Job shops with large machining centres need a collet chuck holder: a tool holder that sits in the spindle and grips round-shank end mills and drills. The machines change tools automatically, all day, among chips and coolant. The shops own collets, pull studs and spanners already, so the holder must work with these. The operator loads a cutter at the bench, sets its length and tightens the collet with a hand spanner. When it is loosened, the collet must come out without a hammer.

About 4,000 will be made a year. This is a middle-priced workshop tool: cost matters, but not ahead of accuracy.

| Need | Target or limit |
|---|---|
| Spindle and changer | BT50 to MAS 403: 7:24 taper, 69.85 mm at the gauge line |
| Pull stud | M24x3, 25 mm pilot; drawbar up to 25 kN |
| Collets | ER25 to DIN 6499, shanks 1 to 16 mm, closing by up to 1 mm |
| Spanner | For 42 mm round nuts with six slots; up to 100 Nm |
| Reach ahead of the flange | At least 50 mm, no more than 48 mm across |
| Mass without cutter, collet and stud | 4.5 kg at most |
| Cutting load | 50 Nm on a 16 mm shank; 3 kN sideways, 40 mm ahead of the collet, or pushing back |
| Run-out of collet seat to taper | 0.01 mm at most |
| Balance | G6.3 at 10,000 rpm |
| Coolant through the holder | 20 l/min at 70 bar, free outlet |
| Length stop | At least 25 mm of setting, shanks from 6 mm |
| Life | 100,000 tool changes |

---

**What the spindle and collet already fix**

The two standards settle both ends. At the rear are the taper, 101.8 mm long, the 100 mm flange with its gripper groove and two drive slots, and the stud seat. At the front are a socket with a 25 mm mouth and 8° a side, and an M32x1.5 nut thread. What remains is the distance between them, the nut's inside, the length stop, the coolant path and the way to make it all run true.

The clamping load follows from the spanner. With a light film of oil, 100 Nm gives 100 / (0.15 × 0.032 m) = 21 kN of thrust on the collet. The side load acts 40 mm ahead of the collet.

**How far to reach**

I put the front of an unclosed collet 100 mm ahead of the gauge line. The flange ends at 38 mm. A collet that closes by 1 mm goes in by 0.5 / tan 8° = 3.6 mm, so the shortest reach is 58 mm.

A 160 mm holder would reach deeper pockets. But each 10 mm of nose, 42 mm outside and 18 mm inside, weighs 0.09 kg. Sixty more would add 0.53 kg to a 4.0 kg holder and use up the mass limit, and the side load's moment at the gauge line would rise from 420 to 600 Nm.

The nose is 42 mm across, like the nut. In bending, its weakest section is the thread relief, 29.7 mm outside and 19.9 mm inside at the shoulder. There the side load bends it with 3,000 N × 70 mm / 2,060 mm³ = 102 MPa. The collet's thrust adds at most 21,000 N / 383 mm² = 55 MPa. The notch effect of the 0.8 mm corner raises the sum to about 400 MPa, under the core's yield of some 550 MPa. But the bending reverses with every turn, and fatigue at this corner isn't worked out yet. The thinnest place is the socket's mouth, 2.3 mm thick. With friction of 0.1 the wedging collet presses on the socket with 21 kN / tan 13.7° / 1,580 mm² = 55 MPa, which stretches the mouth with about 55 MPa × 12.5 / 2.3 = 300 MPa.

**One body, or a shank with a screwed-in nose**

A separate nose could be made in several lengths for one shank. But an offset of 0.005 mm at that joint already reads as 0.01 mm of run-out, which is the whole allowance. So taper, socket and nut thread are one piece, and socket and thread are ground with the body located on its finished taper.

The body is 20MnCr5, case-hardened to about 58 HRC, 0.8 mm deep. Taper and socket need a hard skin against fretting and chips. The three threads are masked, because a case that deep would harden the M32 thread's small teeth right through.

At 4,000 a year a drop forging pays. Turning from 105 mm bar would start with about 13 kg of steel for a body of under 4 kg. Forging asks for draft, round corners and machining stock. The flange's front edge and the foot of the nose are rounded by 1 and 2 mm. The drive slots end in a half round, as the cutter leaves them. The 3 mm neck behind the flange lets the wheel run off the taper, and an undercut does the same behind the stud pilot.

**A nut that pulls the collet out again**

A plain nut only pushes. The 8° cone sticks once friction passes tan 8° = 0.14, which a dry or dirty socket can reach. So the nut has a lip that hooks into the collet's groove.

A concentric lip that overlaps the 26 mm collet head by 1.45 mm would need the head squeezed by 2.9 mm to get in. I make the lip's opening 25.7 mm and set it 1.3 mm off centre. One side then hooks 1.45 mm deep, and the head needs to give only 0.3 mm. The recess in front, 28.6 mm wide, leaves the head the same 1.3 mm to move sideways.

The lip's place along the axis is tight. On a standard collet at its full size, the nut stands 5.0 mm ahead of the point where the lip meets the nose. Closing by 1 mm takes 0.5 / tan 8° + 0.5 / tan 30° = 4.4 mm. That leaves 0.57 mm before tolerances. The lip is 1 mm thick to keep this gap.

An off-centre hole is out of balance: 519 mm² × 1 mm × 1.3 mm of steel is 5.3 g·mm. Three drilled dimples in the rear face, on the lip's deep side, bring it to about 0.1.

The nut is turned from 42CrMo4 bar, hardened to about 50 HRC, and ground in seat and thread in one holding. It is then blackened, and only its outside is ground bright. Six slots, 6.5 mm wide and 3 mm deep, take the spanner. The thinnest wall under them is 1.85 mm, at the thread relief.

**The length stop and the coolant share a bore**

The stop is a screw plug behind the socket. Its thread is M18x1.5, because the 16.5 mm core lets a 16 mm shank pass into it. An M16x1.5 thread would stop that shank at its first turn.

The plug's front face can be set from 34.3 mm ahead of the gauge line to 62.4 mm, where a fully closed collet ends. That is 28 mm.

A bought set screw of this size has a wide hexagon, into which small shanks would drop, and no coolant hole. Mine takes a 4 mm key. Its socket measures 4.7 mm over the corners, so a 5 mm shank still rests on the face. The plug is turned from 42CrMo4, broached, slotted at both ends, then hardened and tempered to about 34 HRC.

Coolant comes through the drilled stud and a 12 mm passage, then a 2.5 mm hole in the plug. At 70 bar the jet runs at 118 m/s; 4.9 mm² × 118 m/s × 0.7 gives 24 l/min. A hole of more than 3 mm would let a 3 mm shank fall through. A solid shank that rests on a plain face would cover the hole and stop the coolant. So a slot 2 mm wide and 2.5 mm deep runs right across the plug's front face. Its two ends open 10 mm² after the hole's 4.9 mm², which leaves 24 / √(1 + (4.9 / 10)²) = 22 l/min. The front 3 mm of the plug are turned down to 15.6 mm, like its tail, to keep the slot out of the thread. Below the slot the key still finds 2 mm of whole hexagon. A shank of 4 mm or less drops into the key's socket and covers the hole all the same, so for coolant around such a cutter the plug is backed off or taken out.

**Putting it together**

Nothing is bought in; collet and stud are the user's. All pieces are washed, demagnetised and oiled. The plug goes in through the socket and is run down with a key. Run-out is then checked with the taper in a master socket and a test collet and pin clamped in the nose by a test nut. The nut goes on last, by hand.

**Checked against the brief**

- Spindle and changer: met; taper, flange, groove and slots have the standard sizes.
- Stud and drawbar: met; M24x3 behind a 25 mm pilot. At 25 kN the body sees about 25,000 N / 1,080 mm² = 23 MPa beside the rear end of the stud thread, before the stud's own tightening. With 20 mm of stud engaged, the body's thread sees 25,000 N / (0.5 × π × 24 mm × 20 mm) = 33 MPa in shear. Even 100 kN more from the stud's tightening makes only 116 and 166 MPa; the core yields at some 550 MPa, or 320 in shear.
- Collets: met for shanks of 1 to 16 mm, with a standard head. The full 1 mm of closing isn't shown: of the 0.57 mm of spare nut travel, an estimated 0.4 mm goes to tolerances and seating. These have to be added up, and the nose's front face cut back if too little is left. Coming out without a hammer: to be tested, with the lip.
- Spanner: met; 42 mm, six slots. At 100 Nm the nut thread, at least 8.5 mm engaged, sees 21,000 N / (0.5 × π × 30 mm × 8.5 mm) = 52 MPa in shear, against the core's 320.
- Reach: met; 58 mm at worst, 42 mm across and 46 mm at the root fillet.
- Mass: met; 4.0 kg.
- Cutting torque: to be tested. At 100 Nm on the nut and friction of 0.1, the socket cone gives 21 kN / tan 13.7° × 0.1 × 8 mm = about 69 Nm, less what squeezing the collet takes. At 70 Nm it gives only 48, so 100 Nm has to be prescribed for this load.
- Side load: to be tested; about 160 MPa at the thread relief before the notch effect, but the thin mouth takes the tilting collet on top of its hoop stress. That total and the fatigue at the relief must be worked out before release; the relief's corner may need a larger radius. Push-back: met with the shank resting on the plug, which keeps 10 mm of thread at its foremost setting, about 11 MPa in shear.
- Run-out: to be tested on each body.
- Balance: to be tested; 24 g·mm is allowed, and the form itself leaves about 0.1.
- Coolant: met by calculation with the plug's hole clear, 24 l/min. To be tested with a solid shank of more than 4 mm resting on the plug: the slot lets 22 l/min out from under it, but a 16 mm shank leaves only 0.25 mm around itself in the plug's thread, and the collet's slits are narrow. A thinner solid shank standing in the key's socket stops the coolant, but the brief asks for a length stop only from 6 mm, so for such a cutter the plug is backed off or taken out. For more, the plug comes out.
- Length stop: met; 28 mm, shanks from 5 mm.
- Life: to be tested.
- Cost: not costed.

Some weak spots stay open. Shank tolerance, elastic seating and scatter take most of the 0.57 mm of spare nut travel. The thin lip sees an estimated 620 MPa if a stuck collet needs 2 kN; this is still to be tested. Collet heads that differ from the standard may not click in. The socket's wall is only 2.3 mm thick at its mouth, so a bell-mouthed holder is scrapped. Shanks of 2.5 mm or less have no stop. The holder has no seal, so coolant also leaves through the collet's slits.

design.py (build123d, millimetres) builds the pieces and their assembly, and ends with product, the parts list, where each made piece names the folder of its shop programs. Its other words: bodies: what moves as one, the first standing still; joints: a tree, each at 0 in the pose drawn; stops: copies that meet at the end of a range; order: each copy with the way it comes from, and how far; show: about six seconds of the product at work; stands: false if it is held, hung or bolted down; mounted: what a wall, door or bench holds; comes_out: pulls right out; part_of: the larger machine; yearly: how many are made in a year; spec: the ratings, loads, sizes and flows of such a product.

FILE: design.py
"""BT50-ER25-100 collet chuck holder as it is sold: collet and pull stud are the user's."""
from math import radians, tan

from build123d import *


# Shank to MAS 403 BT50; z runs from the gauge line toward the cutter
GAUGE_D, TAPER, TAPER_L = 69.85, 7 / 24, 101.8
END_D = GAUGE_D - TAPER * TAPER_L
FLANGE_D, FLANGE_BACK, FLANGE_FRONT = 100, 3, 38
GROOVE_Z, GROOVE_W, GROOVE_D, GROOVE_ANGLE = 23.2, 15, 85, 60
ROOT_W = GROOVE_W - (FLANGE_D - GROOVE_D) * tan(radians(GROOVE_ANGLE / 2))
SLOT_W, SLOT_FLOOR, SLOT_L, SLOT_CHAMFER = 25.7, 35.4, 31, 1.2
EDGE_R, NECK_R, FLOOR_R, EDGE_BREAK = 1, 0.8, 0.8, 0.5

# Seat for a MAS 403 BT50 pull stud; depths from the small end
PILOT_D, PILOT_L, PILOT_CHAMFER = 25, 13, 0.8
UNDERCUT_D, UNDERCUT_L = 25.6, 2  # the wheel's run-out, from which the thread is countersunk
STUD_D, STUD_PITCH, STUD_L, STUD_DRILL_L = 24, 3, 47, 62  # M24
PASSAGE_D, DRILL_POINT = 12, 118  # coolant passage, form AD

# Nose to DIN 6499 ER25; the gauge length ends at the front of a collet at its full size
GAUGE_L, COLLET_OUT = 100, 11.7
NOSE_D, NOSE_R, SHOULDER_Z, NOSE_Z = 42, 2, 70, GAUGE_L - COLLET_OUT
THREAD_D, PITCH, THREAD_L, LEAD_IN = 32, 1.5, 14, 1.2  # M32x1.5
RELIEF_D, RELIEF_R, RELIEF_ANGLE = 29.7, 0.8, 30  # thread relief to DIN 76
SOCKET_D, SOCKET_ANGLE = 25, 8
CHAMBER_D, CHAMBER_L = 18.5, 32  # room for the collet's tail
SOCKET_L = (SOCKET_D - CHAMBER_D) / 2 / tan(radians(SOCKET_ANGLE))
BACKUP_THREAD_L, BACKUP_TAP_L, BACKUP_DRILL_L = 72, 76.5, 80  # full thread, tap's tip and core hole

# Nut to DIN 6499 ER25, type UM; depths from its front face
NUT_D, NUT_L, FACE_D, BEVEL_L = 42, 21, 30, 3.5
MOUTH_D, MOUTH_L = 21.5, 0.2
SEAT_ANGLE, SEAT_L = 30, 3.3
SEAT_D = MOUTH_D + 2 * (SEAT_L - MOUTH_L) * tan(radians(SEAT_ANGLE))
RECESS_D = 28.6  # room for the collet's head as it is hooked in
LIP_FRONT, LIP_BACK = 4.8, 5.8  # clear of both walls of the collet's groove, open or closed by 1
LIP_D, LIP_OFFSET = 25.7, 1.3  # the collet's head of 26 snaps through and is drawn out by it
NUT_RELIEF_D, NUT_RELIEF_W = 32.3, 2.5  # thread relief
DIMPLES, DIMPLE_D, DIMPLE_L, DIMPLE_STEP = 3, 2.5, 2.3, 20  # in the rear face, to balance the lip
DIMPLE_CIRCLE, DIMPLE_START = (NUT_D + THREAD_D) / 2, 180 - DIMPLE_STEP * (DIMPLES - 1) / 2
SPANNER_SLOTS, SPANNER_W, SPANNER_FLOOR, SPANNER_L = 6, 6.5, 18, 16

# Backup screw, the cutter's length stop; depths from its end faces
BACKUP_D, BACKUP_PITCH, BACKUP_L, COOLANT_D = 18, 1.5, 21, 2.5  # M18x1.5
KEY_AF, KEY_L, KEY_DRILL_D, KEY_DRILL_L = 4.05, 4.5, 4.1, 5.5  # for an ISO 2936 key of 4
TAIL_D, TAIL_L = BACKUP_D - 2 * LEAD_IN, 3  # both ends: leads the screw in and keeps the slots out of its thread
SCREW_THREAD_L = BACKUP_L - TAIL_L  # down to the thread's rear end
DRIVER_W, DRIVER_L = 2, 2.5  # screwdriver slot; its twin in front lets coolant out from under the shank

# Settings: the front faces of nut and backup screw
NUT_Z, NUT_TURN = NOSE_Z + LIP_BACK, 247  # run home on the empty nose
BACKUP_Z = 50


def corners(sketch, *places):
    """The vertices of a half section at these (radius, z)."""
    return [sketch.vertices().sort_by_distance((r, z, 0))[0] for r, z in places]


def point(d):
    """Length of a drill's point."""
    return d / 2 / tan(radians(DRILL_POINT / 2))


def ramp(step):
    """Length of the slope that leads into a thread relief, for this step in diameter."""
    return step / 2 / tan(radians(RELIEF_ANGLE))


def slot_rims(body):
    """The edges where the drive slots' walls meet the flange's rim and groove."""
    return [e for e in body.edges() if e.geom_type != GeomType.CIRCLE and abs((e @ 0.5).Y) > GROOVE_D / 2 - 3
            and FLANGE_BACK + EDGE_BREAK < (e @ 0.5).Z < FLANGE_FRONT - EDGE_R]


def slot_feet(body):
    """The edges where the drive slots' walls stand on their floors."""
    floors = body.faces().filter_by(Axis.Y)
    return [e for e in floors.edges() if (e @ 0.5).Z > FLANGE_BACK + 0.1]


def make_body():
    rear, flange, nose, crest = -TAPER_L, FLANGE_D / 2, NOSE_D / 2, THREAD_D / 2
    stud_core, backup_core, undercut = STUD_D - STUD_PITCH, BACKUP_D - BACKUP_PITCH, rear + PILOT_L - UNDERCUT_L
    with BuildPart() as body:
        # Taper, flange with its gripper groove, nose and nut thread
        with BuildSketch(Plane.XZ) as outside:
            Polygon((0, rear), (END_D / 2, rear), (GAUGE_D / 2, 0), (GAUGE_D / 2, FLANGE_BACK), (flange, FLANGE_BACK),
                    (flange, GROOVE_Z - GROOVE_W / 2), (GROOVE_D / 2, GROOVE_Z - ROOT_W / 2),
                    (GROOVE_D / 2, GROOVE_Z + ROOT_W / 2), (flange, GROOVE_Z + GROOVE_W / 2),
                    (flange, FLANGE_FRONT), (nose, FLANGE_FRONT), (nose, SHOULDER_Z), (RELIEF_D / 2, SHOULDER_Z),
                    (RELIEF_D / 2, NOSE_Z - THREAD_L - ramp(THREAD_D - RELIEF_D)), (crest, NOSE_Z - THREAD_L),
                    (crest, NOSE_Z), (0, NOSE_Z), align=None)
            fillet(corners(outside, (END_D / 2, rear), (flange, FLANGE_FRONT), (nose, SHOULDER_Z)), EDGE_R)
            fillet(corners(outside, (GAUGE_D / 2, FLANGE_BACK)), NECK_R)
            fillet(corners(outside, (nose, FLANGE_FRONT)), NOSE_R)
            fillet(corners(outside, (RELIEF_D / 2, SHOULDER_Z)), RELIEF_R)
            chamfer(corners(outside, (flange, FLANGE_BACK)), EDGE_BREAK)
            chamfer(corners(outside, (crest, NOSE_Z)), LEAD_IN)
        revolve(axis=Axis.Z)
        # Two drive slots with chamfered rims and mouths
        floors = Plane.XZ.offset(SLOT_FLOOR), Plane.XZ.offset(-flange)
        with BuildSketch(*floors):
            with Locations((0, FLANGE_BACK)):
                SlotOverall(2 * SLOT_L, SLOT_W, rotation=90)
        extrude(amount=flange - SLOT_FLOOR, mode=Mode.SUBTRACT)
        chamfer(slot_rims(body), SLOT_CHAMFER)
        with BuildSketch(*floors):
            with Locations((0, FLANGE_BACK)):
                Trapezoid(SLOT_W + 2 * SLOT_CHAMFER, 2 * SLOT_CHAMFER, 45, align=(Align.CENTER, Align.MIN))
        extrude(amount=flange - SLOT_FLOOR, mode=Mode.SUBTRACT)
        fillet(slot_feet(body), FLOOR_R)
        # Through bore: stud pilot, undercut and thread, passage, backup thread, chamber and collet socket
        with BuildSketch(Plane.XZ):
            Polygon((0, rear), (PILOT_D / 2 + PILOT_CHAMFER, rear), (PILOT_D / 2, rear + PILOT_CHAMFER),
                    (PILOT_D / 2, undercut), (UNDERCUT_D / 2, undercut + ramp(UNDERCUT_D - PILOT_D)),
                    (UNDERCUT_D / 2, rear + PILOT_L), (STUD_D / 2, rear + PILOT_L + (UNDERCUT_D - STUD_D) / 2),
                    (STUD_D / 2, rear + STUD_L - STUD_PITCH), (stud_core / 2, rear + STUD_L),
                    (stud_core / 2, rear + STUD_DRILL_L),
                    (PASSAGE_D / 2, rear + STUD_DRILL_L + point(stud_core - PASSAGE_D)),
                    (PASSAGE_D / 2, NOSE_Z - BACKUP_DRILL_L - point(backup_core - PASSAGE_D)),
                    (backup_core / 2, NOSE_Z - BACKUP_DRILL_L), (backup_core / 2, NOSE_Z - BACKUP_TAP_L),
                    (BACKUP_D / 2, NOSE_Z - BACKUP_THREAD_L),
                    (BACKUP_D / 2, NOSE_Z - CHAMBER_L - (CHAMBER_D - BACKUP_D) / 2),
                    (CHAMBER_D / 2, NOSE_Z - CHAMBER_L), (CHAMBER_D / 2, NOSE_Z - SOCKET_L),
                    (SOCKET_D / 2, NOSE_Z), (0, NOSE_Z), align=None)
        revolve(axis=Axis.Z, mode=Mode.SUBTRACT)
    return body.part


def make_clamping_nut():
    """The front face lies at z = 0, the thread below it."""
    rim, major, relief = NUT_D / 2, THREAD_D / 2, LIP_BACK + NUT_RELIEF_W
    with BuildPart() as nut:
        with BuildSketch(Plane.XZ) as half:
            Polygon((MOUTH_D / 2, 0), (MOUTH_D / 2, -MOUTH_L), (SEAT_D / 2, -SEAT_L), (RECESS_D / 2, -SEAT_L),
                    (RECESS_D / 2, -LIP_FRONT), (MOUTH_D / 2, -LIP_FRONT), (MOUTH_D / 2, -LIP_BACK),
                    (NUT_RELIEF_D / 2, -LIP_BACK), (NUT_RELIEF_D / 2, -relief),
                    (major, -relief - ramp(NUT_RELIEF_D - THREAD_D)), (major, -NUT_L),
                    (rim, -NUT_L), (rim, -BEVEL_L), (FACE_D / 2, 0), align=None)
            fillet(corners(half, (NUT_RELIEF_D / 2, -LIP_BACK)), RELIEF_R)
            chamfer(corners(half, (major, -NUT_L), (rim, -NUT_L)), EDGE_BREAK)
        revolve(axis=Axis.Z)
        # Off-centre lip
        with BuildSketch(Plane.XY.offset(-LIP_BACK)):
            with Locations((LIP_OFFSET, 0)):
                Circle(LIP_D / 2)
        extrude(amount=LIP_BACK - LIP_FRONT, mode=Mode.SUBTRACT)
        # Balancing dimples on the lip's deep side
        with Locations(Plane.XY.offset(-NUT_L)):
            with PolarLocations(DIMPLE_CIRCLE / 2, DIMPLES, DIMPLE_START, DIMPLES * DIMPLE_STEP):
                Cylinder(DIMPLE_D / 2, 2 * DIMPLE_L, mode=Mode.SUBTRACT)
                with Locations((0, 0, DIMPLE_L + point(DIMPLE_D) / 2)):
                    Cone(DIMPLE_D / 2, 0, point(DIMPLE_D), mode=Mode.SUBTRACT)
        # Spanner slots
        with BuildPart(mode=Mode.PRIVATE) as slot:
            with BuildSketch(Plane.YZ.offset(SPANNER_FLOOR)):
                SlotOverall(2 * SPANNER_L, SPANNER_W, rotation=90)
            extrude(amount=rim - SPANNER_FLOOR)
            fillet(slot.edges().group_by(Axis.X)[0], FLOOR_R)
        with PolarLocations(0, SPANNER_SLOTS):
            add(slot.part, mode=Mode.SUBTRACT)
    return nut.part


def make_backup_screw():
    """The front face lies at z = 0, the thread below it."""
    with BuildPart() as screw:
        with BuildSketch(Plane.XZ):
            Polygon((KEY_DRILL_D / 2, 0), (KEY_DRILL_D / 2, -KEY_DRILL_L),
                    (COOLANT_D / 2, -KEY_DRILL_L - point(KEY_DRILL_D - COOLANT_D)), (COOLANT_D / 2, -BACKUP_L),
                    (TAIL_D / 2, -BACKUP_L), (TAIL_D / 2, -SCREW_THREAD_L), (BACKUP_D / 2, LEAD_IN - SCREW_THREAD_L),
                    (BACKUP_D / 2, -TAIL_L - LEAD_IN), (TAIL_D / 2, -TAIL_L), (TAIL_D / 2, 0), align=None)
        revolve(axis=Axis.Z)
        with BuildSketch():
            RegularPolygon(KEY_AF / 2, 6, major_radius=False)
        extrude(amount=-KEY_L, mode=Mode.SUBTRACT)
        with Locations((0, 0, 0), (0, 0, -BACKUP_L)):
            Box(BACKUP_D, DRIVER_W, 2 * DRIVER_L, mode=Mode.SUBTRACT)
    return screw.part


def on_axis(z):
    """The holder lies on its flange, nose toward +y."""
    return [0, z, FLANGE_D / 2]


if __name__ == "__main__":
    assembly = Compound(children=[
        Location(on_axis(0), (-90, 0, 0)) * make_body(),  # Body-1
        Location(on_axis(NUT_Z), (-90, 0, NUT_TURN)) * make_clamping_nut(),  # Clamping nut-1
        Location(on_axis(BACKUP_Z), (-90, 0, 0)) * make_backup_screw(),  # Backup screw-1
    ])

AXIS = [0, 1, 0]
NUT_TRAVEL = NUT_L - LIP_BACK
BACKUP_IN = NOSE_Z - BACKUP_THREAD_L + SCREW_THREAD_L - BACKUP_Z  # down to the end of the full thread
BACKUP_OUT = NOSE_Z - CHAMBER_L + SCREW_THREAD_L - BACKUP_Z  # until it comes off its thread


def thread(male, d, pitch, start, end):
    return {"male": male, "d": d, "pitch": pitch, "from": [0, 0, start], "to": [0, 0, end]}


product = {
    "name": "BT50-ER25-100 collet chuck holder",
    "yearly": 4000,
    "part_of": "machining centre",
    "stands": False,
    "mounted": ["Body-1"],  # in the spindle's taper, by the user's pull stud
    "pieces": {
        "Body": {"folder": "body", "material": "case-hardening steel 20MnCr5", "finish": "ground steel",
                 "threads": [thread(True, THREAD_D, PITCH, NOSE_Z - THREAD_L, NOSE_Z),
                             thread(False, BACKUP_D, BACKUP_PITCH, NOSE_Z - BACKUP_THREAD_L, NOSE_Z - CHAMBER_L),
                             thread(False, STUD_D, STUD_PITCH, PILOT_L - TAPER_L, STUD_L - TAPER_L)]},
        "Clamping nut": {"folder": "clamping_nut", "material": "alloy steel 42CrMo4", "finish": "ground steel",
                         "inside": "blackened steel",  # slots, seat and thread stay black
                         "threads": [thread(False, THREAD_D, PITCH, -NUT_L, -LIP_BACK - NUT_RELIEF_W)]},
        "Backup screw": {"folder": "backup_screw", "material": "alloy steel 42CrMo4", "finish": "blackened steel",
                         "threads": [thread(True, BACKUP_D, BACKUP_PITCH, -SCREW_THREAD_L, -TAIL_L)]},
    },
    "bodies": {"holder": ["Body-1"], "nut": ["Clamping nut-1"], "stop": ["Backup screw-1"]},
    "joints": [
        {"name": "clamp", "type": "screw", "on": "holder", "moves": "nut", "at": on_axis(NOSE_Z), "axis": AXIS,
         "pitch": PITCH, "range": [0, 360 * NUT_TRAVEL / PITCH], "comes_out": True},
        {"name": "length", "type": "screw", "on": "holder", "moves": "stop", "at": on_axis(BACKUP_Z), "axis": AXIS,
         "pitch": BACKUP_PITCH, "range": [360 * BACKUP_IN / BACKUP_PITCH, 360 * BACKUP_OUT / BACKUP_PITCH],
         "comes_out": True},
    ],
    # Only the empty nut reaches this stop; in use the collet closes on the shank 0.6 to 5 earlier
    "stops": [{"joint": "clamp", "at": 0, "between": ["Clamping nut-1", "Body-1"]}],
    "order": [
        {"put": ["Body-1"]},
        {"put": ["Backup screw-1"], "from": AXIS, "travel": NOSE_Z - BACKUP_Z + BACKUP_L + 5},
        {"put": ["Clamping nut-1"], "from": AXIS, "travel": NUT_L},
    ],
    "show": [
        {"move": {"clamp": 1800}, "seconds": 2.5},
        {"move": {"length": 1440}, "seconds": 1},
        {"move": {"clamp": 0}, "seconds": 2.5},
    ],
    "spec": {
        "size": [FLANGE_D, TAPER_L + NUT_Z, FLANGE_D],
        "grams": 4000,
        "mates": [["Body-1", "BT50 holder"], ["Body-1", "BT50 stud seat"],
                  ["Body-1", "ER25 chuck"], ["Clamping nut-1", "ER25 nut"]],
        "loads": [{"joint": "clamp", "newton_metres": 100},  # highest tightening torque
                  {"on": "Clamping nut-1", "newtons": 21000, "way": AXIS},  # the collet's thrust at that torque
                  {"on": "Body-1", "newtons": 25000, "way": [0, -1, 0], "at": on_axis(STUD_L / 2 - TAPER_L)},  # drawbar
                  {"on": "Body-1", "newtons": 3000, "way": [1, 0, 0], "at": on_axis(NOSE_Z)},  # cutting force
                  {"in": "Body-1", "bar": 70}],
        "flows": [{"of": "coolant", "bar": 70, "in": on_axis(2 - TAPER_L), "out": on_axis(NUT_Z - 2), "bore": COOLANT_D}],
    },
}
